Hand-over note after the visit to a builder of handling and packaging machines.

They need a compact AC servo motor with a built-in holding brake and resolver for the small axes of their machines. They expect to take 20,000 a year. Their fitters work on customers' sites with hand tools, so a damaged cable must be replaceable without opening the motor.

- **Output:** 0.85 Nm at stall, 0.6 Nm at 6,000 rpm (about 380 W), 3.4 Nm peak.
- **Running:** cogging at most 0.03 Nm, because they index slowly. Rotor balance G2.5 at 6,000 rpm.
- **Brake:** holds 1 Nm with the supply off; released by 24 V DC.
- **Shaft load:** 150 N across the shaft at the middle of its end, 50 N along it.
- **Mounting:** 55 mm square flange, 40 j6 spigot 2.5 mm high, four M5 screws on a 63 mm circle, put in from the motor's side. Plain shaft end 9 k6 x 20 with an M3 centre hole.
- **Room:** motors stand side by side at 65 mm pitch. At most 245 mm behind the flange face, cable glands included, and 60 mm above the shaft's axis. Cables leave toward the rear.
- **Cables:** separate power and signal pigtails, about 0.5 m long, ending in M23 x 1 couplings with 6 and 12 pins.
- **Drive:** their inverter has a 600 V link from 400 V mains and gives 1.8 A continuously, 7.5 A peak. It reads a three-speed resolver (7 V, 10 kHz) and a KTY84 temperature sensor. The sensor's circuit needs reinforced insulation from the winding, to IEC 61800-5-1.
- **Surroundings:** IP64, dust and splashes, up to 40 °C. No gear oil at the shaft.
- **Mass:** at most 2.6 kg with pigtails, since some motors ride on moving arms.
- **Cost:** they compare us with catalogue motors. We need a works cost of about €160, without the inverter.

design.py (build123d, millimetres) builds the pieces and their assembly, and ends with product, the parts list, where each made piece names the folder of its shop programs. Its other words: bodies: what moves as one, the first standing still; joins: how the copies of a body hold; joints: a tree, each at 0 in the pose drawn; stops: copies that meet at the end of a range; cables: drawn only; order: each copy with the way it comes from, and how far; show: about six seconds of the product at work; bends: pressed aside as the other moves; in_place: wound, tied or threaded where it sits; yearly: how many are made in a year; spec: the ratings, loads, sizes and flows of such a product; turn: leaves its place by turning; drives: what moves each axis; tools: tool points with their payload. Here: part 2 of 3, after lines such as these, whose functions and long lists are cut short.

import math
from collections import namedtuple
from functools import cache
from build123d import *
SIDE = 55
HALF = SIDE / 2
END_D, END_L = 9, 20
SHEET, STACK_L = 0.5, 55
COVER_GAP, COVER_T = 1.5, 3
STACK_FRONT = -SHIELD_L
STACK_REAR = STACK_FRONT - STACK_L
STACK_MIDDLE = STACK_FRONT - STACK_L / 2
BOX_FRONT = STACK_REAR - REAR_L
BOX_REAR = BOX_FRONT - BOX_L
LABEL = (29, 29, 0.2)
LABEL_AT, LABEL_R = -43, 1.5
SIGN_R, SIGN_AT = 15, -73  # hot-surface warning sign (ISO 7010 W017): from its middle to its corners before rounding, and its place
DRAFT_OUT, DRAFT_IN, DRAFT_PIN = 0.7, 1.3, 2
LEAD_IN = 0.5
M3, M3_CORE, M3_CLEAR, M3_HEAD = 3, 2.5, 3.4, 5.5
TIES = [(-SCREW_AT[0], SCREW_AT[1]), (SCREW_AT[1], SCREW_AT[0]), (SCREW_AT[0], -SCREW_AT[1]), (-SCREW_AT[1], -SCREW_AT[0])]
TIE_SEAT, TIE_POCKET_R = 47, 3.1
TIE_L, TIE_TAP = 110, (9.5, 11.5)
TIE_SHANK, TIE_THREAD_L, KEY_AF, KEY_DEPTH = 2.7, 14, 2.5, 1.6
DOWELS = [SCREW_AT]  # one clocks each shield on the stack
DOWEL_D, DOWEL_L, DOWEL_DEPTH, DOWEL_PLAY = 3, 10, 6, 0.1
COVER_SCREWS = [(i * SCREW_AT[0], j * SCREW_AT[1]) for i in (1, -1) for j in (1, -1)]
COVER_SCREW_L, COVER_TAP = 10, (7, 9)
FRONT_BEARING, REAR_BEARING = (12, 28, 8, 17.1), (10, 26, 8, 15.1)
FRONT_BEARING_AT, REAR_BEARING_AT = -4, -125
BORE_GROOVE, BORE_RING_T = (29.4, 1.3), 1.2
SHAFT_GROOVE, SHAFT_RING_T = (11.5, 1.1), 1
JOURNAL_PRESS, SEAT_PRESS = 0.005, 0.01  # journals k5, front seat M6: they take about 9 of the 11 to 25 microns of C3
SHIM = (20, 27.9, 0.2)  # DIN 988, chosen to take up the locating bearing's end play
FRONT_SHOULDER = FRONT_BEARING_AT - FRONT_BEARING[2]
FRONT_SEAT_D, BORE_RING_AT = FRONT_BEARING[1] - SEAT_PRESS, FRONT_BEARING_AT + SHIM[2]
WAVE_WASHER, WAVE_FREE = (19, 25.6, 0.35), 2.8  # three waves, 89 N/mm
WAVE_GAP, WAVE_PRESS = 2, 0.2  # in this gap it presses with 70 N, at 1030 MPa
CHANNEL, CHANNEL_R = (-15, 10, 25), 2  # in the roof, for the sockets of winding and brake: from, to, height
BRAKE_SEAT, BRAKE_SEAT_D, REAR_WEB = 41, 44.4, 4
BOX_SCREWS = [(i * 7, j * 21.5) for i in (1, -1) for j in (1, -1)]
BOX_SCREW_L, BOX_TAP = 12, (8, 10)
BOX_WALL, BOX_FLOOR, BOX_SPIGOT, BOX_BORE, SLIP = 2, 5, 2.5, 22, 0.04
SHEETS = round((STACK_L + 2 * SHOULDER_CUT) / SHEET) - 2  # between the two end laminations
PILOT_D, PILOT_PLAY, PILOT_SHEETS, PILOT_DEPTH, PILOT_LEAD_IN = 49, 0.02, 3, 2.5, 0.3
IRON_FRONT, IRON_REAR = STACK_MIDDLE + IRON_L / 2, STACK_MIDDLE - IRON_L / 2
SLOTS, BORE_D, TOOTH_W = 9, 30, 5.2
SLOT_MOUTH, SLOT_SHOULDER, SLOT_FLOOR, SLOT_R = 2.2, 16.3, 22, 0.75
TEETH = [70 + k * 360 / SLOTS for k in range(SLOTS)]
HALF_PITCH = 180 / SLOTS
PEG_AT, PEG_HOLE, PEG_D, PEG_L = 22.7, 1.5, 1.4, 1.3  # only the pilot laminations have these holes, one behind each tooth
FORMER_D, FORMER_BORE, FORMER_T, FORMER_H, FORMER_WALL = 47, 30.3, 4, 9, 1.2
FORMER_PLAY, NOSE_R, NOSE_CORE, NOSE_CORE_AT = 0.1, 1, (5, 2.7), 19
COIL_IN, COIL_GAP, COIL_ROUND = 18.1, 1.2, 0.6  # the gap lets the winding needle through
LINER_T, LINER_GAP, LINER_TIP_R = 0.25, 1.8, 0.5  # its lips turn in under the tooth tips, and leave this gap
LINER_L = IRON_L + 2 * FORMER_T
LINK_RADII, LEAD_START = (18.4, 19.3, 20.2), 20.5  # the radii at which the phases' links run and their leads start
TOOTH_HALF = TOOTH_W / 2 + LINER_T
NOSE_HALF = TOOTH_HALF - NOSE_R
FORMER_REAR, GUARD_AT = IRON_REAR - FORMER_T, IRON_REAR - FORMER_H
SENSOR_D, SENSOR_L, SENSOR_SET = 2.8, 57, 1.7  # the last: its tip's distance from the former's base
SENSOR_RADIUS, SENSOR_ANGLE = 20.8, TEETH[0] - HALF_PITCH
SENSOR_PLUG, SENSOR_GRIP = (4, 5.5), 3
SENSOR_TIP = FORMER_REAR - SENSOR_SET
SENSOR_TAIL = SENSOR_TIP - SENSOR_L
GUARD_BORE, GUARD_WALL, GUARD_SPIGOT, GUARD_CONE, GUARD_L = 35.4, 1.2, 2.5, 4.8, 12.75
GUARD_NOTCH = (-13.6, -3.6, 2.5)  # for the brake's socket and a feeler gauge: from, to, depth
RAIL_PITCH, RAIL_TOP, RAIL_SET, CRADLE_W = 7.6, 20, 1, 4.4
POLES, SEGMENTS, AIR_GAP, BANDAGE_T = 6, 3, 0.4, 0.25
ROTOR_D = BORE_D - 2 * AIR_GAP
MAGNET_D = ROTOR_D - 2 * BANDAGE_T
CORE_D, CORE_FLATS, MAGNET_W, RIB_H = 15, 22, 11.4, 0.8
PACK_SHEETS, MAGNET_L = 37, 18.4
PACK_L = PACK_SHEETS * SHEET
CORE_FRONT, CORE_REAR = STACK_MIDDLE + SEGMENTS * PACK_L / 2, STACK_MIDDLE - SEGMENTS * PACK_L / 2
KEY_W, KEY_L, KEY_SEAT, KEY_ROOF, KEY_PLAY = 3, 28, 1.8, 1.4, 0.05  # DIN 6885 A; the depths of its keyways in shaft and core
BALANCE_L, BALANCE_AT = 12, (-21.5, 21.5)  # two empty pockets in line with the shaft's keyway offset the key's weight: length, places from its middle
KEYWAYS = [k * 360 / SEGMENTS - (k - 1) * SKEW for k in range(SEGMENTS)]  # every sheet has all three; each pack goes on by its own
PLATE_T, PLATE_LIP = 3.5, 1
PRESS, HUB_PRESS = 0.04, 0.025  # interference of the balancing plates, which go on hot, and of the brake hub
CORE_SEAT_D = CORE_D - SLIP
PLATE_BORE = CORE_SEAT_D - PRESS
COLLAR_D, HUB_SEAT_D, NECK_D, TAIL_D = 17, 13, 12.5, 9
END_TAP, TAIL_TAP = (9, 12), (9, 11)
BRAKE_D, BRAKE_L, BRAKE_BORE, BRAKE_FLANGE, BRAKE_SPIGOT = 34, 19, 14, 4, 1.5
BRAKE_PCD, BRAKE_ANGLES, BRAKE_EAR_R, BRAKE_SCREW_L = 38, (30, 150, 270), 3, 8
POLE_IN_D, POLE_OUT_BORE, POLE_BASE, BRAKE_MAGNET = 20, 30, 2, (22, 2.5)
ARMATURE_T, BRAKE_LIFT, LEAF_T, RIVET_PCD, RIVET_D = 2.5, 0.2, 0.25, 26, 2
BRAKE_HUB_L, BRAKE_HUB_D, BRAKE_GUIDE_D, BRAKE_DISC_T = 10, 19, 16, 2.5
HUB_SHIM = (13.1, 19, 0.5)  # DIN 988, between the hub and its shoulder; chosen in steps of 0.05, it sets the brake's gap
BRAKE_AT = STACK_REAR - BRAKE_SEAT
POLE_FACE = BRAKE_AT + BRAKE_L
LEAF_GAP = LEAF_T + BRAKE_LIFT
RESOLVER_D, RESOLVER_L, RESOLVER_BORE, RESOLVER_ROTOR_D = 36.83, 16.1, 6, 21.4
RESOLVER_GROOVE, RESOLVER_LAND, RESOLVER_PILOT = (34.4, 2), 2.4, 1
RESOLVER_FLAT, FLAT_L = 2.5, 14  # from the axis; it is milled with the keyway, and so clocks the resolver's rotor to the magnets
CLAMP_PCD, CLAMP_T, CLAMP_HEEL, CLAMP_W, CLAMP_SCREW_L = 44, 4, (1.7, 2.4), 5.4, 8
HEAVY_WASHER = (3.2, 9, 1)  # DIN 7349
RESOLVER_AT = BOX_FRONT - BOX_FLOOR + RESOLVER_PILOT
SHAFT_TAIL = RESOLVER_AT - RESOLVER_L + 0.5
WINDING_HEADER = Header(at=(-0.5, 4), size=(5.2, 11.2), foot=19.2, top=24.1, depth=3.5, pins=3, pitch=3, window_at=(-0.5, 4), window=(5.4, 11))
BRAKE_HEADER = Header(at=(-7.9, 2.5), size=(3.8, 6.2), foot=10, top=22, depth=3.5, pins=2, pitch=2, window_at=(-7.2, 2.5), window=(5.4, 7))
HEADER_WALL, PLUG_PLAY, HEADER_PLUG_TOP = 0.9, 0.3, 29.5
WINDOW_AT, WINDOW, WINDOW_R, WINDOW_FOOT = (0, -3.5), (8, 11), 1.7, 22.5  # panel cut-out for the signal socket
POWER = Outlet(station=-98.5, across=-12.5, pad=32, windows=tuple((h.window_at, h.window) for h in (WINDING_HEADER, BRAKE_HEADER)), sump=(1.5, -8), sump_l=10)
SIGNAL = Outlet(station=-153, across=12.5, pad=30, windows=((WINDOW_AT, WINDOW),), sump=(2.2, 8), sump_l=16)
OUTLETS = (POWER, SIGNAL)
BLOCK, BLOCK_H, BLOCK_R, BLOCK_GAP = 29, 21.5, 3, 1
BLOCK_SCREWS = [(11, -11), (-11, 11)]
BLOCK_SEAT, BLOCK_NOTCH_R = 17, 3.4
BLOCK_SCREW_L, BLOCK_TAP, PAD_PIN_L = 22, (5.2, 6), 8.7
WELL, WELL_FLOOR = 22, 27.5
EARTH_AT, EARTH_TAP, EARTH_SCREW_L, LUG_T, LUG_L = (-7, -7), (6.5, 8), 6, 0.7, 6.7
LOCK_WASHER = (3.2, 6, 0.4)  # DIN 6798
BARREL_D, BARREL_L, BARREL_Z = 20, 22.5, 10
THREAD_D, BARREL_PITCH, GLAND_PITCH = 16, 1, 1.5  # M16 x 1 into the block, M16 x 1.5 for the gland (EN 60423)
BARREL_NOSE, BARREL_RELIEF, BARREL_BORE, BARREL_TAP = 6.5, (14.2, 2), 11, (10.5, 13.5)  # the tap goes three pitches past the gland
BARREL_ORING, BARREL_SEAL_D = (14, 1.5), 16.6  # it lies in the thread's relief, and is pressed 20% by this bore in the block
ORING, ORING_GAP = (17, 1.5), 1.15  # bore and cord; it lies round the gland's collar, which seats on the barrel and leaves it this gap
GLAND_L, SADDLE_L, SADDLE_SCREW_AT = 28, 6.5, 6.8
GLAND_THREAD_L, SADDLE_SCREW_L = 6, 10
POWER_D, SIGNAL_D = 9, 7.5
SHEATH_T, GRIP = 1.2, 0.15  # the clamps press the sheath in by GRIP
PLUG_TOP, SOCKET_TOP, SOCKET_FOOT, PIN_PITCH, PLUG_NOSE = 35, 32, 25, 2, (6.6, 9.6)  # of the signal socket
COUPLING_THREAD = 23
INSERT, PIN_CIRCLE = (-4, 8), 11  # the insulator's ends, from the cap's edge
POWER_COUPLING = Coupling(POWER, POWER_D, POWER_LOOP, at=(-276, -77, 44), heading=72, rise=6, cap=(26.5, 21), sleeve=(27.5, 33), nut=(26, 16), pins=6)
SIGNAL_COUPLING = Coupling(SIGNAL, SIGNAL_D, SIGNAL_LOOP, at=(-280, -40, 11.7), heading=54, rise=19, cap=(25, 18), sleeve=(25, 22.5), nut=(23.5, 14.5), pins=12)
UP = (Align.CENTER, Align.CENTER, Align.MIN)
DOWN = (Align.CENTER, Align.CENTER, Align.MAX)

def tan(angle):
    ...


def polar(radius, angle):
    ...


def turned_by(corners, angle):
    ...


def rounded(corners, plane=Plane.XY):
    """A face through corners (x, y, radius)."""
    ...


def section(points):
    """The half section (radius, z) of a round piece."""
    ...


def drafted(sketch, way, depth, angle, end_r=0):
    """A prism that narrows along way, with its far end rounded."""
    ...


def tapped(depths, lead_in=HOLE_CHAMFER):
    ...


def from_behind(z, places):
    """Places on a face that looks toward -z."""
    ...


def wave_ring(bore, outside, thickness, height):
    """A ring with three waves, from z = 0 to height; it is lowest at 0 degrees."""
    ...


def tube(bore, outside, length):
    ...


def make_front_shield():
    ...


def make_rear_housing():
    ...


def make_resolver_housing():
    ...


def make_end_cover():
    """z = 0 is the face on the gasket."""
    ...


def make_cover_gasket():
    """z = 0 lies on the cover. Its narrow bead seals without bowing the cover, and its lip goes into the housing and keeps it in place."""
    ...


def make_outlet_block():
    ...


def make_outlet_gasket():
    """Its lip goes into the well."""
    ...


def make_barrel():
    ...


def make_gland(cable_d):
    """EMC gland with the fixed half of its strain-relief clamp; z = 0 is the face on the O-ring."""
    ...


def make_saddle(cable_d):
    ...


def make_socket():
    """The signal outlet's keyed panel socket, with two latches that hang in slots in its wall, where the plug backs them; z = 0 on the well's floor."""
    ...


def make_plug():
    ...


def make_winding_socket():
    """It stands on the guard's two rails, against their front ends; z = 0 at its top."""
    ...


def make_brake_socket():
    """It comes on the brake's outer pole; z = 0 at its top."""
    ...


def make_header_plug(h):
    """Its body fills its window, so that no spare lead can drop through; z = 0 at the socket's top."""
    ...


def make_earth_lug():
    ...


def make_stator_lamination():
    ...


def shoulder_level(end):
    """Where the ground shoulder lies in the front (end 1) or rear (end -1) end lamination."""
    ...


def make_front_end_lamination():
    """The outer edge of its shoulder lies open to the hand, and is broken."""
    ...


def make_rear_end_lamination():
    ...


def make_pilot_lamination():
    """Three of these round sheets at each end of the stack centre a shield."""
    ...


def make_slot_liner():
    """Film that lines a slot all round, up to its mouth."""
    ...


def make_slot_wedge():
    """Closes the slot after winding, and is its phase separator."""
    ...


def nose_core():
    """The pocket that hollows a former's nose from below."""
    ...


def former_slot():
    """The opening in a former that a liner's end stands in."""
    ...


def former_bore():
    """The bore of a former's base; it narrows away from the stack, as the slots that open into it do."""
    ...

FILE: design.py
def make_coil_former():
    """A star on the stack's end: a rounded nose on each tooth, and walls and ribs that keep the coil ends in."""
    flare, lean = FORMER_T * tan(DRAFT_OUT), (FORMER_H - FORMER_T) * tan(DRAFT_OUT)
    wall = lambda r: section([(r, FORMER_T), (r + FORMER_WALL, FORMER_T), (r + FORMER_WALL - lean, FORMER_H), (r + lean, FORMER_H)])
    gap, root, half = SLOT_MOUTH / 2, (FORMER_BORE + FORMER_WALL) / 2, FORMER_WALL / 2
    rib = drafted(rounded([(root, -half, 0), (COIL_IN, -half, 0.4), (COIL_IN, half, 0.4), (root, half, 0)], Plane.XY.offset(FORMER_T)), (0, 0, 1), FORMER_H - FORMER_T - 0.5, DRAFT_OUT)
    bore, opening, hollow = former_bore(), former_slot(), nose_core()
    with BuildPart() as former:
        Cone(FORMER_D / 2 + flare, FORMER_D / 2, FORMER_T, align=UP)
        add(bore, mode=Mode.SUBTRACT)
        revolve(wall(FORMER_BORE / 2), Axis.Z)
        revolve(wall(FORMER_D / 2 - FORMER_WALL), Axis.Z)
        for tooth in TEETH:
            nose = Plane((*polar(SLOT_SHOULDER - 0.6, tooth), FORMER_T), x_dir=(*polar(1, tooth + 90), 0), z_dir=(*polar(1, tooth), 0))
            with BuildSketch(nose):
                RectangleRounded(2 * TOOTH_HALF, 2 * NOSE_R, NOSE_R - 0.01)
                split(bisect_by=Plane.ZX, keep=Keep.TOP)
            extrude(amount=FORMER_D / 2 - SLOT_SHOULDER)
        for tooth in TEETH:
            with BuildSketch(Plane((*polar(BORE_D / 2 - 1, tooth + HALF_PITCH), 0), x_dir=(*polar(1, tooth + HALF_PITCH + 90), 0), z_dir=(*polar(1, tooth + HALF_PITCH), 0))):
                Polygon((-gap, FORMER_T), (gap, FORMER_T), (gap + lean, FORMER_H), (-gap - lean, FORMER_H), align=None)
            extrude(amount=4, mode=Mode.SUBTRACT)
        with PolarLocations(0, SLOTS, TEETH[0]):
            add(rib)
            add(opening, mode=Mode.SUBTRACT)
            add(hollow, mode=Mode.SUBTRACT)
        with PolarLocations(PEG_AT, 3, TEETH[0]):
            Cone(PEG_D / 2 - 0.2, PEG_D / 2, PEG_L, align=DOWN)
    return former.part


def coil_flank(radius):
    """How far the winding stands out from the tooth's middle at that radius."""
    return radius * tan(HALF_PITCH) - COIL_GAP / 2 / math.cos(math.radians(HALF_PITCH))


def make_coil():
    """60 turns of 0.355 mm wire round a tooth that lies along +x."""
    cos, sin = polar(1, HALF_PITCH)
    floor = SLOT_FLOOR - LINER_T
    shoulder = floor * cos + COIL_GAP / 2 * sin
    side = [(COIL_IN, TOOTH_HALF, 0.3), ((floor - TOOTH_HALF * sin) / cos, TOOTH_HALF, COIL_ROUND), (shoulder, coil_flank(shoulder), COIL_ROUND), (COIL_IN, coil_flank(COIL_IN), 0.3)]
    reach = LINER_L / 2
    with BuildPart() as coil:
        extrude(rounded(side), reach, both=True)
        for end in (1, -1):
            revolve(rounded(side, Plane.XY.offset(end * reach)), Axis((0, NOSE_HALF, end * reach), (end, 0, 0)), 90)
            crown = Plane((0, NOSE_HALF, end * (reach - NOSE_HALF)), x_dir=(1, 0, 0), z_dir=(0, -end, 0))
            extrude(rounded(side, crown), NOSE_HALF, dir=(0, -1, 0))
        mirror(about=Plane.XZ)
    return coil.part


def make_sensor():
    """The element lies in its round tip, at z = 0; its tail is a keyed two-pole plug."""
    r = SENSOR_D / 2
    with BuildPart() as sensor:
        Cylinder(r, SENSOR_L, align=DOWN)
        fillet(sensor.edges().sort_by(Axis.Z)[-1], r - 0.05)
        chamfer(sensor.edges().sort_by(Axis.Z)[0], 0.7)
    return sensor.part


def make_sensor_plug():
    """z = 0 at its mouth."""
    with BuildPart() as plug:
        Cylinder(SENSOR_PLUG[0] / 2, SENSOR_PLUG[1], align=DOWN)
        Hole(SENSOR_D / 2, SENSOR_GRIP)
    return plug.part


def guard_room():
    """The guard's inside, which the brake turns in; z = 0 is its seat on the rear former."""
    throat, r = FORMER_BORE / 2 - GUARD_WALL, GUARD_BORE / 2
    with BuildPart() as room:
        revolve(rounded([(0, GUARD_SPIGOT, 0), (throat - 0.1, GUARD_SPIGOT, 0), (throat, 0.8, 1), (r, -GUARD_CONE, 1), (r + (GUARD_L - GUARD_CONE) * tan(DRAFT_OUT), -GUARD_L, 0), (0, -GUARD_L, 0)],
                        Plane.XZ), Axis.Z)
    return room.part


def guard_notch():
    start, end, depth = GUARD_NOTCH
    with BuildSketch(Plane.XY.offset(-GUARD_L)) as mouth:
        with Locations((start, 0)):
            Rectangle(end - start, CHANNEL[2], align=(Align.MIN, Align.MIN))
    return drafted(mouth.sketch, (0, 0, 1), depth, DRAFT_PIN)


def make_lead_guard():
    """Its spigot goes into the rear former, where a tongue clocks it in a needle slit; its sleeve laps over the brake's fixed pole."""
    h, back = WINDING_HEADER, Plane.XY.offset(-GUARD_L)
    spigot, r = FORMER_BORE / 2 - SLIP / 2, GUARD_BORE / 2 + GUARD_WALL
    seat = FORMER_BORE / 2 + FORMER_WALL
    rail_l = POWER.station + h.at[0] + h.size[0] / 2 - RAIL_SET - (GUARD_AT - GUARD_L)
    with BuildPart() as guard:
        revolve(rounded([(0, GUARD_SPIGOT, 0), (spigot - 0.3, GUARD_SPIGOT, 0), (spigot, GUARD_SPIGOT - 0.3, 0), (spigot, 0, 0), (seat, 0, 0), (seat + 0.1, -0.8, 1), (r, 0.4 - GUARD_CONE, 2),
                         (r + (GUARD_L - GUARD_CONE) * tan(DRAFT_OUT), -GUARD_L, 0), (0, -GUARD_L, 0)], Plane.XZ), Axis.Z)
        with BuildSketch() as tongue:
            with PolarLocations(FORMER_BORE / 2 + 0.2, 1, TEETH[0] + HALF_PITCH):
                RectangleRounded(1.6, SLOT_MOUTH, 0.3)
        add(drafted(tongue.sketch, (0, 0, 1), GUARD_SPIGOT - 0.5, DRAFT_PIN))
        # two rails for the winding's socket
        for side in (1, -1):
            with BuildSketch(back) as rail:
                with Locations((POWER.across + h.at[1] + side * RAIL_PITCH / 2, RAIL_TOP)):
                    Rectangle(GUARD_WALL, RAIL_TOP / 2, align=(Align.CENTER, Align.MAX))
            add(drafted(rail.sketch, (0, 0, 1), rail_l, 0.5))
        # a cradle for the temperature sensor
        with BuildSketch(back) as cradle:
            with PolarLocations(SENSOR_RADIUS - 0.6, 1, SENSOR_ANGLE):
                Rectangle(3, CRADLE_W, align=(Align.MAX, Align.CENTER))
        add(drafted(cradle.sketch, (0, 0, 1), GUARD_L - GUARD_CONE, 0.5))
        with Locations(polar(SENSOR_RADIUS, SENSOR_ANGLE)):
            Hole((SENSOR_D + SLIP) / 2)
        add(guard_room(), mode=Mode.SUBTRACT)
        add(guard_notch(), mode=Mode.SUBTRACT)
    return guard.part


def tie_profile(thread_d=M3):
    """From the tip to the top of the head; the shank is as thick as the wire that the thread is rolled on."""
    end = TIE_THREAD_L - TIE_L
    run_out = [(thread_d / 2, end)] if thread_d > TIE_SHANK else []
    return [(0, -TIE_L), (TIE_SHANK / 2 - 0.25, -TIE_L), (thread_d / 2, 0.4 - TIE_L), *run_out, (TIE_SHANK / 2, end), (TIE_SHANK / 2, -0.2), (TIE_SHANK / 2 + 0.2, 0), (M3_HEAD / 2, 0),
            (M3_HEAD / 2, M3 - 0.3), (M3_HEAD / 2 - 0.3, M3), (0, M3)]


def make_tie_screw():
    """M3 x 110, with the head of ISO 4762."""
    with BuildPart() as screw:
        revolve(section(tie_profile()), Axis.Z)
        with BuildSketch(Plane.XY.offset(M3)):
            RegularPolygon(KEY_AF / 2, 6, major_radius=False)
        extrude(amount=-KEY_DEPTH, mode=Mode.SUBTRACT)
    return screw.part


def make_label():
    with BuildPart() as label:
        with BuildSketch():
            RectangleRounded(*LABEL[:2], LABEL_R)
        extrude(amount=LABEL[2])
    return label.part


def make_warning_sign():
    """A triangle that points toward the shaft's end, to be read from behind, where the cables are changed."""
    with BuildPart() as sign:
        extrude(rounded([(*polar(SIGN_R, a), LABEL_R) for a in (0, 120, 240)]), LABEL[2], dir=(0, 0, 1))
    return sign.part


# ---------------------------------------------------------------- rotor
def shaft_steps():
    """(diameter, front station, rear station) of each step."""
    plate_at, hub_at = CORE_FRONT + PLATE_T, POLE_FACE + BRAKE_HUB_L + HUB_SHIM[2]
    bearing_end = REAR_BEARING_AT - REAR_BEARING[2] - 1
    return [(END_D, END_L, 0), (FRONT_BEARING[0] + JOURNAL_PRESS, 0, FRONT_SHOULDER), (COLLAR_D, FRONT_SHOULDER, plate_at), (CORE_SEAT_D, plate_at, hub_at), (HUB_SEAT_D + HUB_PRESS, hub_at, POLE_FACE),
            (NECK_D, POLE_FACE, REAR_BEARING_AT), (REAR_BEARING[0] + JOURNAL_PRESS, REAR_BEARING_AT, bearing_end), (TAIL_D, bearing_end, RESOLVER_AT), (RESOLVER_BORE - SLIP / 4, RESOLVER_AT, SHAFT_TAIL)]


def shaft_lead_in(d, smaller):
    """The chamfer on a step that rises from the diameter smaller."""
    return min(0.3, (d - smaller) / 4) if smaller else LEAD_IN


def shaft_profile():
    """The outside from the drive end to the tail; every step has its lead-in."""
    steps, points = shaft_steps(), []
    for k, (d, front, rear) in enumerate(steps):
        before, after = steps[k - 1][0] if k else 0, steps[k + 1][0] if k + 1 < len(steps) else 0
        lead = lambda other: shaft_lead_in(d, other)
        points += [(d / 2 - lead(before), front), (d / 2, front - lead(before))] if d > before else [(d / 2, front)]
        points += [(d / 2, rear + lead(after)), (d / 2 - lead(after), rear)] if d > after else [(d / 2, rear)]
    return points


KEY_PLACE = Location(Plane((0, CORE_D / 2 - KEY_SEAT, STACK_MIDDLE), x_dir=(0, 0, 1), z_dir=(0, 1, 0)))


def make_key():
    with BuildPart() as key:
        with BuildSketch():
            SlotOverall(KEY_L, KEY_W)
        extrude(amount=KEY_W)
    return key.part


def make_shaft():
    """z is the station; the keyway, its two balancing pockets and the resolver's flat all look toward +y."""
    groove_top = FRONT_BEARING_AT + SHAFT_RING_T
    with BuildPart() as shaft:
        revolve(section([(0, END_L), *shaft_profile(), (0, SHAFT_TAIL)]), Axis.Z)
        with Locations((0, 0, groove_top - SHAFT_GROOVE[1])):
            add(tube(SHAFT_GROOVE[0], COLLAR_D, SHAFT_GROOVE[1]), mode=Mode.SUBTRACT)
        with Locations((0, 0, END_L)):
            add(tapped(END_TAP), mode=Mode.SUBTRACT)  # centre hole with M3 thread (DIN 332)
        with Locations(*from_behind(SHAFT_TAIL, [(0, 0)])):
            add(tapped(TAIL_TAP), mode=Mode.SUBTRACT)
        with Locations(KEY_PLACE):
            add(make_key(), mode=Mode.SUBTRACT)
        with BuildSketch(Plane(KEY_PLACE)):
            with Locations(*[(along, 0) for along in BALANCE_AT]):
                SlotOverall(BALANCE_L, KEY_W)
        extrude(amount=KEY_SEAT, mode=Mode.SUBTRACT)
        with Locations((0, RESOLVER_FLAT, SHAFT_TAIL)):
            Box(RESOLVER_BORE, RESOLVER_BORE, FLAT_L, align=(Align.CENTER, Align.MIN, Align.MIN), mode=Mode.SUBTRACT)
    return shaft.part


def core_corners():
    """A flat for each row of magnets, with a low rib between the rows."""
    flat, edge = CORE_FLATS / 2, MAGNET_W / 2 + 0.1
    pole = [(flat + RIB_H, -edge, 0.3), (flat, -edge, 0.25), (flat, edge, 0.25), (flat + RIB_H, edge, 0.3)]
    return [corner for k in range(POLES) for corner in turned_by(pole, k * 360 / POLES)]


def keyway_corners():
    """A keyway of the core, along +x."""
    half, roof = (KEY_W + KEY_PLAY) / 2, CORE_D / 2 + KEY_ROOF
    return [(CORE_D / 2 - 1, -half, 0.25), (roof, -half, 0.25), (roof, half, 0.25), (CORE_D / 2 - 1, half, 0.25)]


def make_rotor_lamination():
    with BuildPart() as lamination:
        extrude(rounded(core_corners()), SHEET, dir=(0, 0, 1))
        Hole(CORE_D / 2)
        for angle in KEYWAYS:
            extrude(rounded(turned_by(keyway_corners(), angle)), SHEET, dir=(0, 0, 1), mode=Mode.SUBTRACT)
    return lamination.part


def make_magnet():
    with BuildPart() as magnet:
        with BuildSketch():
            with Locations((CORE_FLATS / 2, 0)):
                Rectangle(MAGNET_D, MAGNET_W, align=(Align.MIN, Align.CENTER))
            Circle(MAGNET_D / 2, mode=Mode.INTERSECT)
            chamfer(vertices().group_by(Axis.X)[0], 0.2)
        extrude(amount=MAGNET_L)
    return magnet.part


def plate_profile():
    """The outside of a balancing plate; z = 0 lies on the core, and the lip traps the bandage's edge."""
    return [(MAGNET_D / 2, 0), (MAGNET_D / 2, PLATE_T - PLATE_LIP), (ROTOR_D / 2, PLATE_T - PLATE_LIP), (ROTOR_D / 2, PLATE_T - 0.3), (ROTOR_D / 2 - 0.3, PLATE_T)]


def make_balancing_plate():
    with BuildPart() as plate:
        bore = PLATE_BORE / 2
        revolve(section([(bore, 0.3), (bore + 0.3, 0), *plate_profile(), (bore + 0.3, PLATE_T), (bore, PLATE_T - 0.3)]), Axis.Z)
    return plate.part


# ---------------------------------------------------------------- brake and resolver (bought
def make_brake_body():
    """Inner pole, with three ears and a ring spigot that faces only the bearing's standing ring; z = 0 on the bearing wall."""
    bore, spigot = BRAKE_BORE / 2, (REAR_BEARING[1] - SLIP) / 2
    ears = [polar(BRAKE_PCD / 2, a) for a in BRAKE_ANGLES]
    with BuildPart() as body:
        revolve(section([(bore, 0), (spigot - 2, 0), (spigot - 2, -BRAKE_SPIGOT), (spigot - 0.3, -BRAKE_SPIGOT), (spigot, 0.3 - BRAKE_SPIGOT), (spigot, 0), (BRAKE_D / 2, 0),
                         (BRAKE_D / 2, BRAKE_FLANGE), (POLE_IN_D / 2, BRAKE_FLANGE), (POLE_IN_D / 2, BRAKE_L), (bore, BRAKE_L)]), Axis.Z)
        with Locations(*ears):
            Cylinder(BRAKE_EAR_R, BRAKE_FLANGE, align=UP)
            Hole(M3 / 2)
    return body.part


def make_brake_pole():
    """Outer pole; z = 0 on the magnet ring."""
    length = BRAKE_L - BRAKE_FLANGE - BRAKE_MAGNET[1]
    with BuildPart() as pole:
        revolve(section([(BRAKE_MAGNET[0] / 2, 0), (BRAKE_D / 2, 0), (BRAKE_D / 2, length), (POLE_OUT_BORE / 2, length), (POLE_OUT_BORE / 2, POLE_BASE), (BRAKE_MAGNET[0] / 2, POLE_BASE)]), Axis.Z)
    return pole.part


def make_brake_armature():
    """z = 0 is its friction face."""
    with BuildPart() as armature:
        add(tube(BRAKE_GUIDE_D + 0.1, BRAKE_D, ARMATURE_T))
        with PolarLocations(RIVET_PCD / 2, 3):
            Hole(RIVET_D / 2)
        with PolarLocations(RIVET_PCD / 2, 3, 60):
            Hole(RIVET_D)
    return armature.part


def make_brake_hub():
    """z = 0 is the pole face; the armature lifts against the step under the disc."""
    bore, disc, stop = HUB_SEAT_D / 2, ARMATURE_T + LEAF_GAP, ARMATURE_T + BRAKE_LIFT
    with BuildPart() as hub:
        revolve(section([(bore, 0.5), (BRAKE_GUIDE_D / 2, 0.5), (BRAKE_GUIDE_D / 2, stop), (BRAKE_HUB_D / 2, stop), (BRAKE_HUB_D / 2, disc), (BRAKE_D / 2, disc), (BRAKE_D / 2, disc + BRAKE_DISC_T),
                         (BRAKE_HUB_D / 2, disc + BRAKE_DISC_T), (BRAKE_HUB_D / 2, BRAKE_HUB_L), (bore + 0.2, BRAKE_HUB_L), (bore, BRAKE_HUB_L - 0.2)]), Axis.Z)
        with PolarLocations(RIVET_PCD / 2, 3, 60):
            Hole(RIVET_D / 2)
        with PolarLocations(RIVET_PCD / 2, 3):
            Hole(RIVET_D)
    return hub.part


def make_brake_spring():
    """A flat ring, riveted in turn to armature and hub; the closed brake bends it."""
    with BuildPart() as spring:
        add(wave_ring(BRAKE_HUB_D + 1, BRAKE_D - 2, LEAF_T, LEAF_GAP))
        with PolarLocations(RIVET_PCD / 2, 6):
            Hole(RIVET_D / 2)
    return spring.part


def make_brake_rivet():
    with BuildPart() as rivet:
        Cylinder(RIVET_D / 2, ARMATURE_T - 0.3, align=DOWN)
        Cylinder(RIVET_D * 0.85, 0.7, align=UP)
    return rivet.part


def make_resolver_stator():
    """z = 0 in the pilot; a clamp groove near each end."""
    with BuildPart() as stator:
        Cylinder(RESOLVER_D / 2, RESOLVER_L, align=DOWN)
        Hole(BOX_BORE / 2)
        with Locations((0, 0, -RESOLVER_LAND - RESOLVER_GROOVE[1]), (0, 0, RESOLVER_LAND - RESOLVER_L)):
            add(tube(RESOLVER_GROOVE[0], SIDE, RESOLVER_GROOVE[1]), mode=Mode.SUBTRACT)
    return stator.part


def make_resolver_rotor():
    """Sleeve, rotary transformer and wound core; its electrical zero is set to the flat in its bore."""
    r, neck = RESOLVER_ROTOR_D / 2, RESOLVER_BORE / 2 + 2
    with BuildPart() as rotor:
        revolve(section([(RESOLVER_BORE / 2, 0), (neck, 0), (neck, -1), (r, -1), (r, -5.5), (r - 1.5, -5.5), (r - 1.5, -8.5), (r, -8.5), (r, -12.5), (r - 1.5, -12.5), (r - 1.5, -15),
                         (neck, -15), (neck, -RESOLVER_L), (RESOLVER_BORE / 2, -RESOLVER_L)]), Axis.Z)
        with Locations((0, RESOLVER_FLAT + SLIP / 4, -RESOLVER_L)):
            Box(RESOLVER_BORE - 2, 1, FLAT_L - 1, align=(Align.CENTER, Align.MIN, Align.MIN))
    return rotor.part


def make_resolver_clamp():
    """A lever: only its heel stands on the floor, so the screw presses its lip, toward -x, down in the resolver's groove.
    Turned a quarter, it passes between resolver and wall."""
    lift, r = RESOLVER_LAND - RESOLVER_PILOT, (CLAMP_PCD - RESOLVER_D) / 2 - 0.3
    with BuildPart() as clamp:
        Cylinder(r, lift, align=UP)
        split(bisect_by=Plane.YZ.offset(CLAMP_HEEL[0]), keep=Keep.TOP)
        with Locations((0, 0, lift)):
            Cylinder(r, CLAMP_T - lift, align=UP)
            Cylinder((CLAMP_PCD - RESOLVER_GROOVE[0]) / 2 - 0.2, RESOLVER_GROOVE[1] - 0.2, align=UP)
        with BuildSketch():
            with Locations((CLAMP_HEEL[1], 0)):
                RectangleRounded(CLAMP_PCD / 4, CLAMP_W, CLAMP_HEEL[1] - 0.4, align=(Align.MAX, Align.CENTER))
        extrude(amount=CLAMP_T, mode=Mode.INTERSECT)
        Hole(M3_CLEAR / 2 - 0.1)
    return clamp.part


# ---------------------------------------------------------------- couplings (bought); z = 0 at the cap's end
def coupling_stations(c):
    """Where the sleeve starts, the nut starts and the nut ends."""
    return c.cap[1], c.cap[1] + c.sleeve[1], c.cap[1] + c.sleeve[1] + c.nut[1]


def make_coupling(c):
    _, nut_at, end = coupling_stations(c)
    r, shell, bore = c.nut[0] / 2, COUPLING_THREAD / 2, COUPLING_THREAD / 2 - 2
    ribs = [p for z in (nut_at + 1.2, nut_at + 3) for p in ((r, z), (r - 0.5, z + 0.3), (r, z + 0.6))]
    with BuildPart() as body:
        revolve(section([(bore, 3), (shell, 3), (shell, nut_at), (r, nut_at), *ribs, (r, end - 1.2), (r - 1.2, end), (c.cable / 2 - GRIP / 2, end), (c.cable / 2 - GRIP / 2, nut_at + 4), (bore, nut_at + 4)]), Axis.Z)
        with Locations((0, 0, nut_at + 5)), PolarLocations(r - 1, 4, 20):
            Box(3, 2 * r, end, align=(Align.MIN, Align.CENTER, Align.MIN), mode=Mode.SUBTRACT)
    return body.part


def make_coupling_insert(c):
    """Insulator with its crimp pins."""
    with BuildPart() as insert:
        with Locations((0, 0, c.cap[1] + INSERT[0])):
            Cylinder(COUPLING_THREAD / 2 - 2, INSERT[1] - INSERT[0], align=UP)
            with PolarLocations(PIN_CIRCLE / 2, c.pins):
                Cylinder(6 / c.pins, 9, align=DOWN)
    return insert.part


def make_cap(c, rim=0):
    """Protective cap; the power cap has a ribbed rim to grip."""
    r, length = c.cap[0] / 2, c.cap[1]
    with BuildPart() as cap:
        Cylinder(r, length, align=UP)
        if rim:
            Cylinder(r + rim, 4.5, align=UP)
        chamfer(cap.faces().sort_by(Axis.Z)[0].edges(), 0.4)
        if rim:
            with Locations((0, 0, 1)), PolarLocations(r + rim, 36):
                Cylinder(0.7, 4, align=UP, mode=Mode.SUBTRACT)
            add(tube(10, 11.5, 0.4), mode=Mode.SUBTRACT)
            with PolarLocations(8.5, 2):
                Box(6.5, 0.75, 0.4, align=UP, mode=Mode.SUBTRACT)
        with Locations((0, 0, 2)):
            Cylinder(COUPLING_THREAD / 2, length, align=UP, mode=Mode.SUBTRACT)
    return cap.part


# ---------------------------------------------------------------- standard parts
@cache
def make_cap_screw(length):
    """ISO 4762, M3."""
    with BuildPart() as screw:
        revolve(section([(0, -length), (M3 / 2 - 0.35, -length), (M3 / 2, 0.35 - length), (M3 / 2, 0), (M3_HEAD / 2, 0), (M3_HEAD / 2, M3 - 0.3), (M3_HEAD / 2 - 0.3, M3), (0, M3)]), Axis.Z)
        with BuildSketch(Plane.XY.offset(M3)):
            RegularPolygon(KEY_AF / 2, 6, major_radius=False)
        extrude(amount=-KEY_DEPTH, mode=Mode.SUBTRACT)
    return screw.part


@cache
def make_pan_screw(length):
    """ISO 7045, M3."""
    with BuildPart() as screw:
        revolve(rounded([(0, -length, 0), (M3 / 2 - 0.35, -length, 0), (M3 / 2, 0.35 - length, 0), (M3 / 2, 0, 0), (2.8, 0, 0), (2.8, 2.4, 1.35), (0, 2.4, 0)], Plane.XZ), Axis.Z)
        with Locations((0, 0, 2.4)), PolarLocations(0, 2, angular_range=180):
            Box(2.8, 0.6, 1.4, align=DOWN, mode=Mode.SUBTRACT)
    return screw.part


def make_dowel():
    with BuildPart() as dowel:
        Cylinder(DOWEL_D / 2, DOWEL_L, align=UP)
        chamfer(dowel.edges().filter_by(GeomType.CIRCLE), 0.3)
    return dowel.part


def make_inner_ring(bearing):
    bore, _, width, outside = bearing
    with BuildPart() as ring:
        add(tube(bore, outside, width))
        chamfer(ring.edges().filter_by(GeomType.CIRCLE).group_by(SortBy.RADIUS)[0], 0.3)
    return ring.part


def make_outer_ring(bearing):
    """With the balls' room and the two seals, which lie below its faces."""
    _, outside, width, inner = bearing
    r, seal, lip = outside / 2, outside / 2 - 2, inner / 2 + 0.3
    with BuildPart() as ring:
        revolve(section([(lip, 0.4), (seal, 0.4), (seal, 0), (r - 0.3, 0), (r, 0.3), (r, width - 0.3), (r - 0.3, width), (seal, width), (seal, width - 0.4), (lip, width - 0.4)]), Axis.Z)
    return ring.part


def make_retaining_ring(groove_d, width, thickness):
    """An open ring with two eyes; width is negative on a ring for a bore."""
    middle = groove_d / 2 + width / 2
    with BuildPart() as ring:
        with BuildSketch():
            Circle(middle + abs(width) / 2)
            Circle(middle - abs(width) / 2, mode=Mode.SUBTRACT)
            with Locations((middle, 0)):
                Rectangle(4 * abs(width), 3, mode=Mode.SUBTRACT)
            eye = groove_d / 2 + math.copysign(2.4 if width < 0 else 1.9, width)
            with Locations(*[polar(eye, side * math.degrees(3.2 / eye)) for side in (1, -1)]):
                Circle(1.5)
                Circle(0.8, mode=Mode.SUBTRACT)
        extrude(amount=thickness)
    return ring.part


def make_wave_washer():
    with BuildPart() as washer:
        add(wave_ring(*WAVE_WASHER, WAVE_GAP + WAVE_PRESS))
    return washer.part


def make_oring(bore, cord):
    with BuildPart() as ring:
        Torus((bore + cord) / 2, cord / 2)
    return ring.part


# ---------------------------------------------------------------- places
def at(station, x=0, y=0, turn=0):
    """A place on the motor, with z toward the shaft's end."""
    return Location(Plane((station, x, HALF + y), x_dir=(0, 1, 0), z_dir=(1, 0, 0))) * Rot(0, 0, turn)


def rearward(station, x=0, y=0, turn=0):
    """The same, with z toward the cover and y still up."""
    return at(station, x, y, turn) * Rot(0, 180, 0)


def on_pad(outlet, height, offset=(0, 0)):
    return Pos(outlet.station + offset[0], outlet.across + offset[1], HALF + height)


def barrel_at(outlet, along=0):
    return rearward(outlet.station - BLOCK / 2 - along, outlet.across, outlet.pad + BLOCK_GAP + BARREL_Z)


def gland_at(outlet, along=0):
    return barrel_at(outlet, BARREL_L + ORING_GAP + along)


def coupling_axis(c):
    return Vector(*polar(math.cos(math.radians(c.rise)), c.heading), math.sin(math.radians(c.rise)))


def coupling_at(c, along=0):
    return Location(Plane(Vector(c.at) + coupling_axis(c) * along, x_dir=(*polar(1, c.heading + 90), 0), z_dir=coupling_axis(c)))


@cache
def pigtail_frames(c):
    """Cross planes along a pigtail: straight through the gland, round the loop, and straight into the coupling."""
    _, nut_at, end = coupling_stations(c)
    points = [gland_at(c.outlet, -ORING_GAP - GLAND_THREAD_L).position, gland_at(c.outlet, GLAND_L).position, coupling_at(c, end).position, coupling_at(c, nut_at + 2).position]
    with BuildLine() as line:
        Line(*points[:2])
        Spline(points[1], *c.loop, points[2], tangents=[(-1, 0, 0), -coupling_axis(c)], tangent_scalars=(1, 1))
        Line(*points[2:])
    path, side, frames = line.wire(), Vector(0, 1, 0), []
    count = 2 * round(path.length / 8)
    for k in range(count + 1):
        way = path % (k / count)
        side = (side - way * side.dot(way)).normalized()
        frames.append(Plane(path @ (k / count), x_dir=side, z_dir=way))
    return frames


def make_pigtail(c):
    """The sheath and shield of a pigtail, where it lies; its cores are among the cables."""
    with BuildPart() as sheath:
        with BuildSketch(*pigtail_frames(c)):
            Circle(c.cable / 2)
            Circle(c.cable / 2 - SHEATH_T, mode=Mode.SUBTRACT)
        loft()
    return sheath.part


def pack_at(k, along=0, turn=0):
    """A place on the rotor's pack k, from its front face; its own keyway is at the top."""
    return at(CORE_FRONT - k * PACK_L - along, turn=90 - KEYWAYS[k] + turn)


def on_header(h):
    return on_pad(POWER, h.top, h.at)


SENSOR_WAY = polar(SENSOR_RADIUS, SENSOR_ANGLE)

if __name__ == "__main__":
    stator_lamination, pilot_lamination, rotor_lamination = make_stator_lamination(), make_pilot_lamination(), make_rotor_lamination()
    liner, wedge, former, coil = make_slot_liner(), make_slot_wedge(), make_coil_former(), make_coil()
    magnet, plate, dowel, rivet, clamp = make_magnet(), make_balancing_plate(), make_dowel(), make_brake_rivet(), make_resolver_clamp()
    tie_screw = make_tie_screw()
    block, outlet_gasket, barrel, oring = make_outlet_block(), make_outlet_gasket(), make_barrel(), make_oring(*ORING)
    saddle_at, leaf_at, magnet_at = GLAND_L - SADDLE_L / 2, POLE_FACE + ARMATURE_T, BRAKE_AT + BRAKE_FLANGE
    brake_coil_l = BRAKE_L - BRAKE_FLANGE - BRAKE_MAGNET[1] - POLE_BASE - 1
    assembly = Compound(children=[
        at(0) * make_front_shield(),  # Front shield-1
        at(STACK_REAR) * make_rear_housing(),  # Rear housing-1
        at(BOX_FRONT) * make_resolver_housing(),  # Resolver housing-1
        at(BOX_REAR - COVER_GAP) * make_cover_gasket(),  # Cover gasket-1
        at(BOX_REAR - COVER_GAP) * make_end_cover(),  # End cover-1
        *[rearward(BOX_REAR - COVER_GAP - COVER_T, *p) * make_pan_screw(COVER_SCREW_L) for p in COVER_SCREWS],  # Cover screw
        *[rearward(STACK_REAR - TIE_SEAT, *p) * tie_screw for p in TIES],  # Tie screw
        *[rearward(BOX_FRONT - BOX_FLOOR, *p) * make_cap_screw(BOX_SCREW_L) for p in BOX_SCREWS],  # Housing screw
        *[at(z, *p) * dowel for z in (STACK_FRONT + DOWEL_DEPTH - DOWEL_L, STACK_REAR - DOWEL_DEPTH) for p in DOWELS],  # Dowel
        *[at(STACK_MIDDLE + (k - SHEETS / 2) * SHEET) * stator_lamination for k in range(SHEETS)],  # Stator lamination
        at(STACK_FRONT - shoulder_level(1)) * make_front_end_lamination(),  # Front end lamination-1
        at(STACK_REAR - shoulder_level(-1)) * make_rear_end_lamination(),  # Rear end lamination-1
        *[at(z + k * SHEET) * pilot_lamination for z in (IRON_REAR, IRON_FRONT - PILOT_SHEETS * SHEET) for k in range(PILOT_SHEETS)],  # Pilot lamination
        *[at(STACK_MIDDLE, turn=a + HALF_PITCH) * liner for a in TEETH],  # Slot liner
        *[at(STACK_MIDDLE, turn=a + HALF_PITCH) * wedge for a in TEETH],  # Slot wedge
        at(IRON_FRONT) * former,  # Coil former-1
        rearward(IRON_REAR) * former,  # Coil former-2
        *[at(STACK_MIDDLE, turn=a) * coil for a in TEETH],  # Coil
        at(GUARD_AT) * make_lead_guard(),  # Lead guard-1
        at(SENSOR_TIP, *SENSOR_WAY) * make_sensor(),  # Temperature sensor-1
        at(SENSOR_TAIL + SENSOR_GRIP, *SENSOR_WAY) * make_sensor_plug(),  # Sensor plug-1
        Pos(LABEL_AT, 0, SIDE) * make_label(),  # Rating label-1
        Pos(SIGN_AT, 0, SIDE) * make_warning_sign(),  # Warning sign-1
        at(0) * make_shaft(),  # Shaft-1
        at(0) * KEY_PLACE * make_key(),  # Key-1
        *[pack_at(k, (n + 1) * SHEET) * rotor_lamination for k in range(SEGMENTS) for n in range(PACK_SHEETS)],  # Rotor lamination
        *[pack_at(k, (PACK_L + MAGNET_L) / 2, row * 360 / POLES) * magnet for k in range(SEGMENTS) for row in range(POLES)],  # Magnet
        at(CORE_FRONT) * plate,  # Balancing plate-1
        rearward(CORE_REAR) * plate,  # Balancing plate-2
        at(CORE_REAR - PLATE_T + PLATE_LIP) * tube(MAGNET_D, ROTOR_D, SEGMENTS * PACK_L + 2 * (PLATE_T - PLATE_LIP)),  # Bandage-1
        at(FRONT_SHOULDER) * make_inner_ring(FRONT_BEARING),  # Front bearing inner ring-1
        at(FRONT_SHOULDER) * make_outer_ring(FRONT_BEARING),  # Front bearing outer ring-1
        at(FRONT_BEARING_AT) * tube(*SHIM),  # Bearing shim-1
        at(BORE_RING_AT, turn=90) * make_retaining_ring(BORE_GROOVE[0], -2.6, BORE_RING_T),  # Bore circlip-1
        at(FRONT_BEARING_AT, turn=270) * make_retaining_ring(SHAFT_GROOVE[0], 1.7, SHAFT_RING_T),  # Shaft circlip-1
        rearward(REAR_BEARING_AT) * make_inner_ring(REAR_BEARING),  # Rear bearing inner ring-1
        rearward(REAR_BEARING_AT) * make_outer_ring(REAR_BEARING),  # Rear bearing outer ring-1
        at(BOX_FRONT + BOX_SPIGOT - WAVE_PRESS / 2) * make_wave_washer(),  # Wave washer-1
        at(BRAKE_AT) * make_brake_body(),  # Brake body-1
        at(magnet_at) * tube(BRAKE_MAGNET[0], BRAKE_D, BRAKE_MAGNET[1]),  # Brake magnet-1
        at(magnet_at + BRAKE_MAGNET[1]) * make_brake_pole(),  # Brake pole-1
        at(magnet_at + BRAKE_MAGNET[1] + POLE_BASE) * tube(POLE_IN_D, POLE_OUT_BORE, brake_coil_l),  # Brake coil-1
        *[rearward(BRAKE_AT - REAR_WEB, *polar(BRAKE_PCD / 2, a)) * make_cap_screw(BRAKE_SCREW_L) for a in BRAKE_ANGLES],  # Brake screw
        at(POLE_FACE) * make_brake_armature(),  # Brake armature-1
        at(POLE_FACE) * make_brake_hub(),  # Brake hub-1
        at(POLE_FACE + BRAKE_HUB_L) * tube(*HUB_SHIM),  # Hub shim-1
        at(leaf_at) * make_brake_spring(),  # Brake spring-1
        *[at(leaf_at + LEAF_T, *polar(RIVET_PCD / 2, a)) * rivet for a in (0, 120, 240)],  # Brake rivet
        *[rearward(leaf_at + BRAKE_LIFT, *polar(RIVET_PCD / 2, a)) * rivet for a in (60, 180, 300)],  # Brake rivet
        at(RESOLVER_AT) * make_resolver_stator(),  # Resolver stator-1
        at(RESOLVER_AT) * make_resolver_rotor(),  # Resolver rotor-1
        rearward(RESOLVER_AT - RESOLVER_L) * tube(*HEAVY_WASHER),  # Resolver washer-1
        rearward(RESOLVER_AT - RESOLVER_L - HEAVY_WASHER[2]) * make_cap_screw(CLAMP_SCREW_L),  # Resolver screw-1
        *[rearward(BOX_FRONT - BOX_FLOOR, *polar(CLAMP_PCD / 2, a), turn=a + 180) * clamp for a in (0, 180)],  # Resolver clamp
        *[rearward(BOX_FRONT - BOX_FLOOR - CLAMP_T, *polar(CLAMP_PCD / 2, a)) * make_cap_screw(CLAMP_SCREW_L) for a in (0, 180)],  # Resolver screw
        *[on_pad(o, o.pad + BLOCK_GAP / 2) * outlet_gasket for o in OUTLETS],  # Outlet gasket
        *[on_pad(o, o.pad + BLOCK_GAP) * block for o in OUTLETS],  # Outlet block
        *[on_pad(o, o.pad + BLOCK_GAP + BLOCK_SEAT, p) * make_pan_screw(BLOCK_SCREW_L) for o in OUTLETS for p in BLOCK_SCREWS],  # Outlet screw
        *[barrel_at(o) * barrel for o in OUTLETS],  # Barrel
        *[barrel_at(o, -BARREL_RELIEF[1] / 2) * make_oring(*BARREL_ORING) for o in OUTLETS],  # Barrel O-ring
        *[gland_at(o, -ORING_GAP / 2) * oring for o in OUTLETS],  # Gland O-ring
        gland_at(POWER) * make_gland(POWER_D),  # Power gland-1
        gland_at(SIGNAL) * make_gland(SIGNAL_D),  # Signal gland-1
        gland_at(POWER, saddle_at) * make_saddle(POWER_D),  # Power saddle-1
        gland_at(SIGNAL, saddle_at) * make_saddle(SIGNAL_D),  # Signal saddle-1
        *[gland_at(o, saddle_at) * Location((side * SADDLE_SCREW_AT, 3, 0), (-90, 0, 0)) * make_pan_screw(SADDLE_SCREW_L) for o in OUTLETS for side in (1, -1)],  # Saddle screw
        on_header(WINDING_HEADER) * make_winding_socket(),  # Power socket-1
        on_header(WINDING_HEADER) * make_header_plug(WINDING_HEADER),  # Power plug-1
        on_header(BRAKE_HEADER) * make_brake_socket(),  # Brake socket-1
        on_header(BRAKE_HEADER) * make_header_plug(BRAKE_HEADER),  # Brake plug-1
        on_pad(SIGNAL, WELL_FLOOR, WINDOW_AT) * make_socket(),  # Signal socket-1
        on_pad(SIGNAL, WELL_FLOOR, WINDOW_AT) * make_plug(),  # Signal plug-1
        on_pad(POWER, WELL_FLOOR, EARTH_AT) * make_earth_lug(),  # Earth lug-1
        on_pad(POWER, WELL_FLOOR + LUG_T, EARTH_AT) * tube(*LOCK_WASHER),  # Earth washer-1
        on_pad(POWER, WELL_FLOOR + LUG_T + LOCK_WASHER[2], EARTH_AT) * make_pan_screw(EARTH_SCREW_L),  # Earth screw-1
        make_pigtail(POWER_COUPLING),  # Power pigtail-1
        make_pigtail(SIGNAL_COUPLING),  # Signal pigtail-1
        coupling_at(POWER_COUPLING) * make_coupling(POWER_COUPLING),  # Power coupling-1
        coupling_at(POWER_COUPLING) * make_coupling_insert(POWER_COUPLING),  # Power coupling insert-1
        coupling_at(POWER_COUPLING, POWER_COUPLING.cap[1]) * tube(COUPLING_THREAD, *POWER_COUPLING.sleeve),  # Power coupling sleeve-1
        coupling_at(POWER_COUPLING) * make_cap(POWER_COUPLING, rim=1.6),  # Power cap-1
        coupling_at(SIGNAL_COUPLING) * make_coupling(SIGNAL_COUPLING),  # Signal coupling-1
        coupling_at(SIGNAL_COUPLING) * make_coupling_insert(SIGNAL_COUPLING),  # Signal coupling insert-1
        coupling_at(SIGNAL_COUPLING, SIGNAL_COUPLING.cap[1]) * tube(COUPLING_THREAD, *SIGNAL_COUPLING.sleeve),  # Signal coupling sleeve-1
        coupling_at(SIGNAL_COUPLING) * make_cap(SIGNAL_COUPLING),  # Signal cap-1
    ])


# ---------------------------------------------------------------- wiring
def spot(station, x=0, y=0):
    return Vector(station, x, HALF + y)


def wire(d, finish, corners):
    """A lead through its corners, each bent to a little over three diameters."""
    ways = [(b - a).normalized() for a, b in zip(corners, corners[1:])]
    through = [(corners[0], ways[0])]
    for corner, a, b in zip(corners[1:], ways, ways[1:]):
        run = 3.2 * d * tan(a.get_angle(b) / 2)
        through += [(corner - a * run, a), (corner + b * run, b)]
    through.append((corners[-1], ways[-1]))
    return {"d": d, "finish": finish, "through": [["stator", p, way] for p, way in through]}


def coil_end(tooth, radius, side):
    """Where a coil's wire starts (side -1) or ends (side 1), on the crown of its rear end."""
    return spot(FORMER_REAR - coil_flank(radius) + NOSE_HALF + 0.2, *polar(radius, tooth + 4 * side))


def link(first, second, radius, side=-1, d=0.8):
    """A sleeved wire round the rear coil ends, from the end of one coil to the start (side -1) or the end (side 1) of another."""
    back, lift = Vector(-1, 0, 0), 3.3 * d
    start, end = coil_end(first, radius, 1), coil_end(second, radius, side)
    turn = math.degrees(lift / radius)
    a, b = first + 4 + turn, second + 4 * side - turn
    count = math.ceil((b - a) / 40)
    arc = [["stator", spot(start.X - lift, *polar(radius, t)), (0, *polar(1, t + 90))] for t in (a + (b - a) * k / count for k in range(count + 1))]
    return {"d": d, "finish": "copper", "through": [["stator", start, back], *arc, ["stator", end, -back]]}


def pin(h, k, height, along=0):
    """Contact k of a socket or plug under the power outlet, counted from the far side."""
    return on_pad(POWER, height, h.at).position + Vector(along, ((h.pins - 1) / 2 - k) * h.pitch, 0)


def signal_pin(row, place, height):
    """A contact of the signal socket or plug: row -1 is toward the cover, place counts across."""
    return on_pad(SIGNAL, height, WINDOW_AT).position + Vector(row / 2, place - 1.5, 0) * PIN_PITCH


def core(d, finish, start, c, angle, radius):
    """A core of a pigtail: from its plug up into the barrel, along the sheath, to its pin in the coupling."""
    frames, offset = pigtail_frames(c)[::2], (*polar(radius, -angle), 0)
    entry, last = frames[0].from_local_coords(offset), frames[-1]
    lane = Vector(barrel_at(c.outlet, -2).position.X, entry.Y, entry.Z)
    contact = coupling_at(c, c.cap[1] + INSERT[1]).position + (last.from_local_coords(offset) - last.origin).normalized() * PIN_CIRCLE / 2
    cable = wire(d, finish, [*start, Vector(start[-1].X, start[-1].Y, entry.Z), lane, entry])
    cable["through"] += [["stator", frame.from_local_coords(offset), frame.z_dir] for frame in frames[1:]] + [["stator", contact, last.z_dir]]
    return cable


def wiring():
    """The winding's and the brake's leads are short and fixed, with no slack. The pigtails' cores have 40 spare, folded into the outlet blocks,
    and the signal socket's leads 20, laced in the open resolver housing; the spare is not drawn"""
    over = lambda y, d: HALF + math.sqrt((d / 2) ** 2 - y ** 2)
    up, down, back, cables = Vector(0, 0, 1), Vector(0, 0, -1), Vector(-1, 0, 0), []
    # each phase: its sleeved lead into the socket on the guard, and three coils in series, all wound the same way
    h = WINDING_HEADER
    for k, (radius, run, colour) in enumerate(zip(LINK_RADII, (2.9, 1.9, 2.8), ("black", "brown", "grey"))):
        contact = pin(h, k, (h.foot + h.top) / 2, h.size[0] / 2)
        cables += [wire(0.9, colour + " plastic", [coil_end(TEETH[k], LEAD_START, -1), contact - back * run, contact]), link(TEETH[k], TEETH[k + 3], radius), link(TEETH[k + 3], TEETH[k + 6], radius),
                   core(1.5, colour + " plastic", [pin(h, k, HEADER_PLUG_TOP)], POWER_COUPLING, 30 + 60 * k, 2)]
    # the star point joins the ends of the last three coils
    cables += [link(TEETH[6], TEETH[7], LINK_RADII[0], side=1), link(TEETH[7], TEETH[8], LINK_RADII[1], side=1)]
    # the brake pair, from the coil to the socket on its pole, and on from its plug
    h = BRAKE_HEADER
    for k, (colour, angle) in enumerate((("red", 330), ("white", 270))):
        contact, top = pin(h, k, h.top - 2, -h.size[0] / 2), pin(h, k, HEADER_PLUG_TOP)
        knee = contact + back * 3.2
        cables += [wire(0.9, colour + " plastic", [Vector(knee.X, knee.Y, over(knee.Y, BRAKE_D)), knee, contact]),
                   core(1.1, colour + " plastic", [top, top + up * 1.3, top + Vector(3.6, 0, 6.3)], POWER_COUPLING, angle, 2)]
    # protective earth
    lug = on_pad(POWER, WELL_FLOOR + 1.3, EARTH_AT).position + Vector(LUG_L, 0, 0)
    cables.append(core(1.5, "#9bbf1c plastic", [lug, lug + Vector(4.8, 0, 0)], POWER_COUPLING, 210, 2))
    # six resolver leads; their loops let its stator be trimmed 5 degrees each way, against the 1.5 that key, flat and winding leave open
    for k, colour in enumerate(("red", "black", "yellow", "blue", "white", "green")):
        contact, place = signal_pin(1 - 2 * (k % 2), k // 2, SOCKET_FOOT), k // 2
        turn, y = contact + down * (2.3 + 0.9 * place), place - 12.5
        skin = RESOLVER_GROOVE[0] if k % 2 else RESOLVER_D  # the rear row leaves the stator in its spare groove
        cables.append(wire(0.7, colour + " plastic", [Vector(contact.X, y, over(y, skin)), Vector(contact.X, y, turn.Z), turn, contact]))
    # the temperature sensor's two, from the plug on its stem
    for row, colour in ((1, "red"), (-1, "blue")):
        start, contact = spot(SENSOR_TAIL + SENSOR_GRIP - SENSOR_PLUG[1], *SENSOR_WAY) + up * (0.6 * row), signal_pin(row, 3, SOCKET_FOOT)
        cables.append(wire(0.7, colour + " plastic", [start, Vector(contact.X, start.Y, start.Z), contact + down * 3, contact]))
    cables += [core(0.8, "grey plastic", [signal_pin(row, place, PLUG_TOP)], SIGNAL_COUPLING, row * (157.5 - 45 * place), 1.6) for row in (1, -1) for place in range(4)]
    return cables


# ---------------------------------------------------------------- product
def copies(name, count, first=1):
    return [f"{name}-{k}" for k in range(first, first + count)]


def made(folder, material, finish, **more):
    return {"folder": folder, "material": material, "finish": finish, **more}


def bought(name, material, finish, grams, **more):
    return {"bought": name, "material": material, "finish": finish, "grams": grams, **more}


def thread(start, end, d=M3, pitch=0.5, male=False):
    return {"male": male, "d": d, "pitch": pitch, "from": start, "to": end}


def put(names, way, travel):
    return {"put": names if isinstance(names, list) else [names], "from": way, "travel": travel}


def gland_threads():
    z = GLAND_L - SADDLE_L / 2
    return [thread((0, 0, -ORING_GAP), (0, 0, -ORING_GAP - GLAND_THREAD_L), THREAD_D, GLAND_PITCH, True), *[thread((x, -0.4, z), (x, -3, z)) for x in (SADDLE_SCREW_AT, -SADDLE_SCREW_AT)]]


def coupling_thread(c, male):
    return [thread((0, 0, 3), (0, 0, c.cap[1]), COUPLING_THREAD, 1, male)]


FRONT, REAR, ABOVE = (1, 0, 0), (-1, 0, 0), (0, 0, 1)
STATOR_SHEETS, ROTOR_SHEETS = copies("Stator lamination", SHEETS), copies("Rotor lamination", SEGMENTS * PACK_SHEETS)
STACK = [*copies("Pilot lamination", PILOT_SHEETS), "Rear end lamination-1", *STATOR_SHEETS, "Front end lamination-1", *copies("Pilot lamination", PILOT_SHEETS, PILOT_SHEETS + 1)]
PACKS = [copies("Rotor lamination", PACK_SHEETS, k * PACK_SHEETS + 1) for k in range(SEGMENTS)]
MAGNETS, COILS = copies("Magnet", POLES * SEGMENTS), copies("Coil", SLOTS)
BRAKE_FIELD = ["Brake body-1", "Brake magnet-1", "Brake pole-1", "Brake coil-1", "Brake socket-1"]
BRAKE_ROTOR = ["Brake hub-1", "Brake spring-1", "Brake armature-1", *copies("Brake rivet", 6)]
FIELD_UNIT, ARMATURE_UNIT = "permanent-magnet holding brake 24 V 7 W 1 Nm, field body with keyed socket", "permanent-magnet holding brake 1 Nm, armature with hub and flat spring"
RESOLVER_UNIT = "frameless resolver size 15, three-speed, 7 V 10 kHz, bore with flat"
POWER_GLAND, SIGNAL_GLAND = "EMC cable gland M16x1.5 with strain-relief clamp, 8 to 10 mm", "EMC cable gland M16x1.5 with strain-relief clamp, 6 to 8 mm"
BEARING_GRADE = "2RS C3"
POWER_PLUG, SIGNAL_PLUG = "M23 power coupling, 6 pins, 630 V 20 A", "M23 signal coupling, 12 pins"
CAST, PLATED, SHEET_STEEL, SEAL_RUBBER = "#9a9b92 aluminium", "nickel", "electrical steel M400-50A", "rubber FKM"  # the housing reaches 115 C at stall

product = {
    "name": "AC servo motor, 55 mm flange, with holding brake and resolver",
    "yearly": 20000,
    "pieces": {
        "Front shield": made("front_shield", "aluminium A380", CAST),
        "Rear housing": made("rear_housing", "aluminium A380", CAST),
        "Resolver housing": made("resolver_housing", "aluminium A380", CAST),
        "End cover": made("end_cover", "aluminium A380", "aluminium"),
        "Cover gasket": made("cover_gasket", SEAL_RUBBER, "black rubber"),
        "Stator lamination": made("stator_lamination", SHEET_STEEL, "#77766a steel"),
        "Front end lamination": made("front_end_lamination", SHEET_STEEL, "#77766a steel"),
        "Rear end lamination": made("rear_end_lamination", SHEET_STEEL, "#77766a steel"),
        "Pilot lamination": made("pilot_lamination", SHEET_STEEL, "#77766a steel"),
        "Slot liner": made("slot_liner", "PET", "#e8e0c8 plastic"),
        "Slot wedge": made("slot_wedge", "PPS-GF40", "#e8e0c8 plastic"),
        "Coil former": made("coil_former", "PPS-GF40", "#e6e2d6 plastic"),
        "Lead guard": made("lead_guard", "PPS-GF40", "#e6e2d6 plastic"),
        "Coil": bought("enamelled copper winding wire 0.355 mm, class H, 60 turns", "copper", "copper", 9),
        "Temperature sensor": bought(f"KTY84-130 stem sensor {SENSOR_D} x {SENSOR_L} with plug end, reinforced insulation to IEC 61800-5-1, tested at 4 kV", "PPS-GF40", "#e6e2d6 plastic", 0.7),
        "Sensor plug": bought("keyed crimp plug, 2-pole, 50 V 1 A", "PBT-GF30 V0", "white plastic", 0.1),
        "Rating label": made("rating_label", "PET", "#f0ec9a plastic"),
        "Warning sign": made("warning_sign", "PET", "#f5c400 plastic"),
        "Shaft": made("shaft", "steel C45", "steel"),
        "Key": bought(f"parallel key DIN 6885 A {KEY_W}x{KEY_W}x{KEY_L}", "steel", "steel", 1.9),
        "Rotor lamination": made("rotor_lamination", SHEET_STEEL, "steel"),
        "Magnet": bought(f"NdFeB loaf magnet N38SH, {MAGNET_W} x 3.35 x {MAGNET_L}", "steel", "nickel", 4.6),
        "Balancing plate": made("balancing_plate", "aluminium 6061-T6", "aluminium"),
        "Bandage": bought("epoxy glass banding tape", "glass fibre", "#c9c08a plastic", 2.5),
        # ordered as 6001-2RS/C3 and 6000-2RS/C3, with grease for 150 C
        "Front bearing inner ring": {"bought": "BEARING 6001", "grade": BEARING_GRADE},
        "Front bearing outer ring": {"bought": "BEARING 6001", "grade": BEARING_GRADE},
        "Rear bearing inner ring": {"bought": "BEARING 6000", "grade": BEARING_GRADE},
        "Rear bearing outer ring": {"bought": "BEARING 6000", "grade": BEARING_GRADE},
        "Bearing shim": bought("shim ring DIN 988 20x28, 0.1 to 0.3", "steel", "steel", 0.5),
        "Bore circlip": bought("retaining ring DIN 472 28x1.2", "spring steel", "blackened steel", 1.8, flexible=True),
        "Shaft circlip": bought("retaining ring DIN 471 12x1", "spring steel", "blackened steel", 0.5, flexible=True),
        "Wave washer": bought(f"wave washer for a 26 mm bearing, {WAVE_WASHER[2]} thick, {WAVE_FREE} free, 70 N at {WAVE_GAP}", "spring steel", "blackened steel", 0.7, flexible=True),
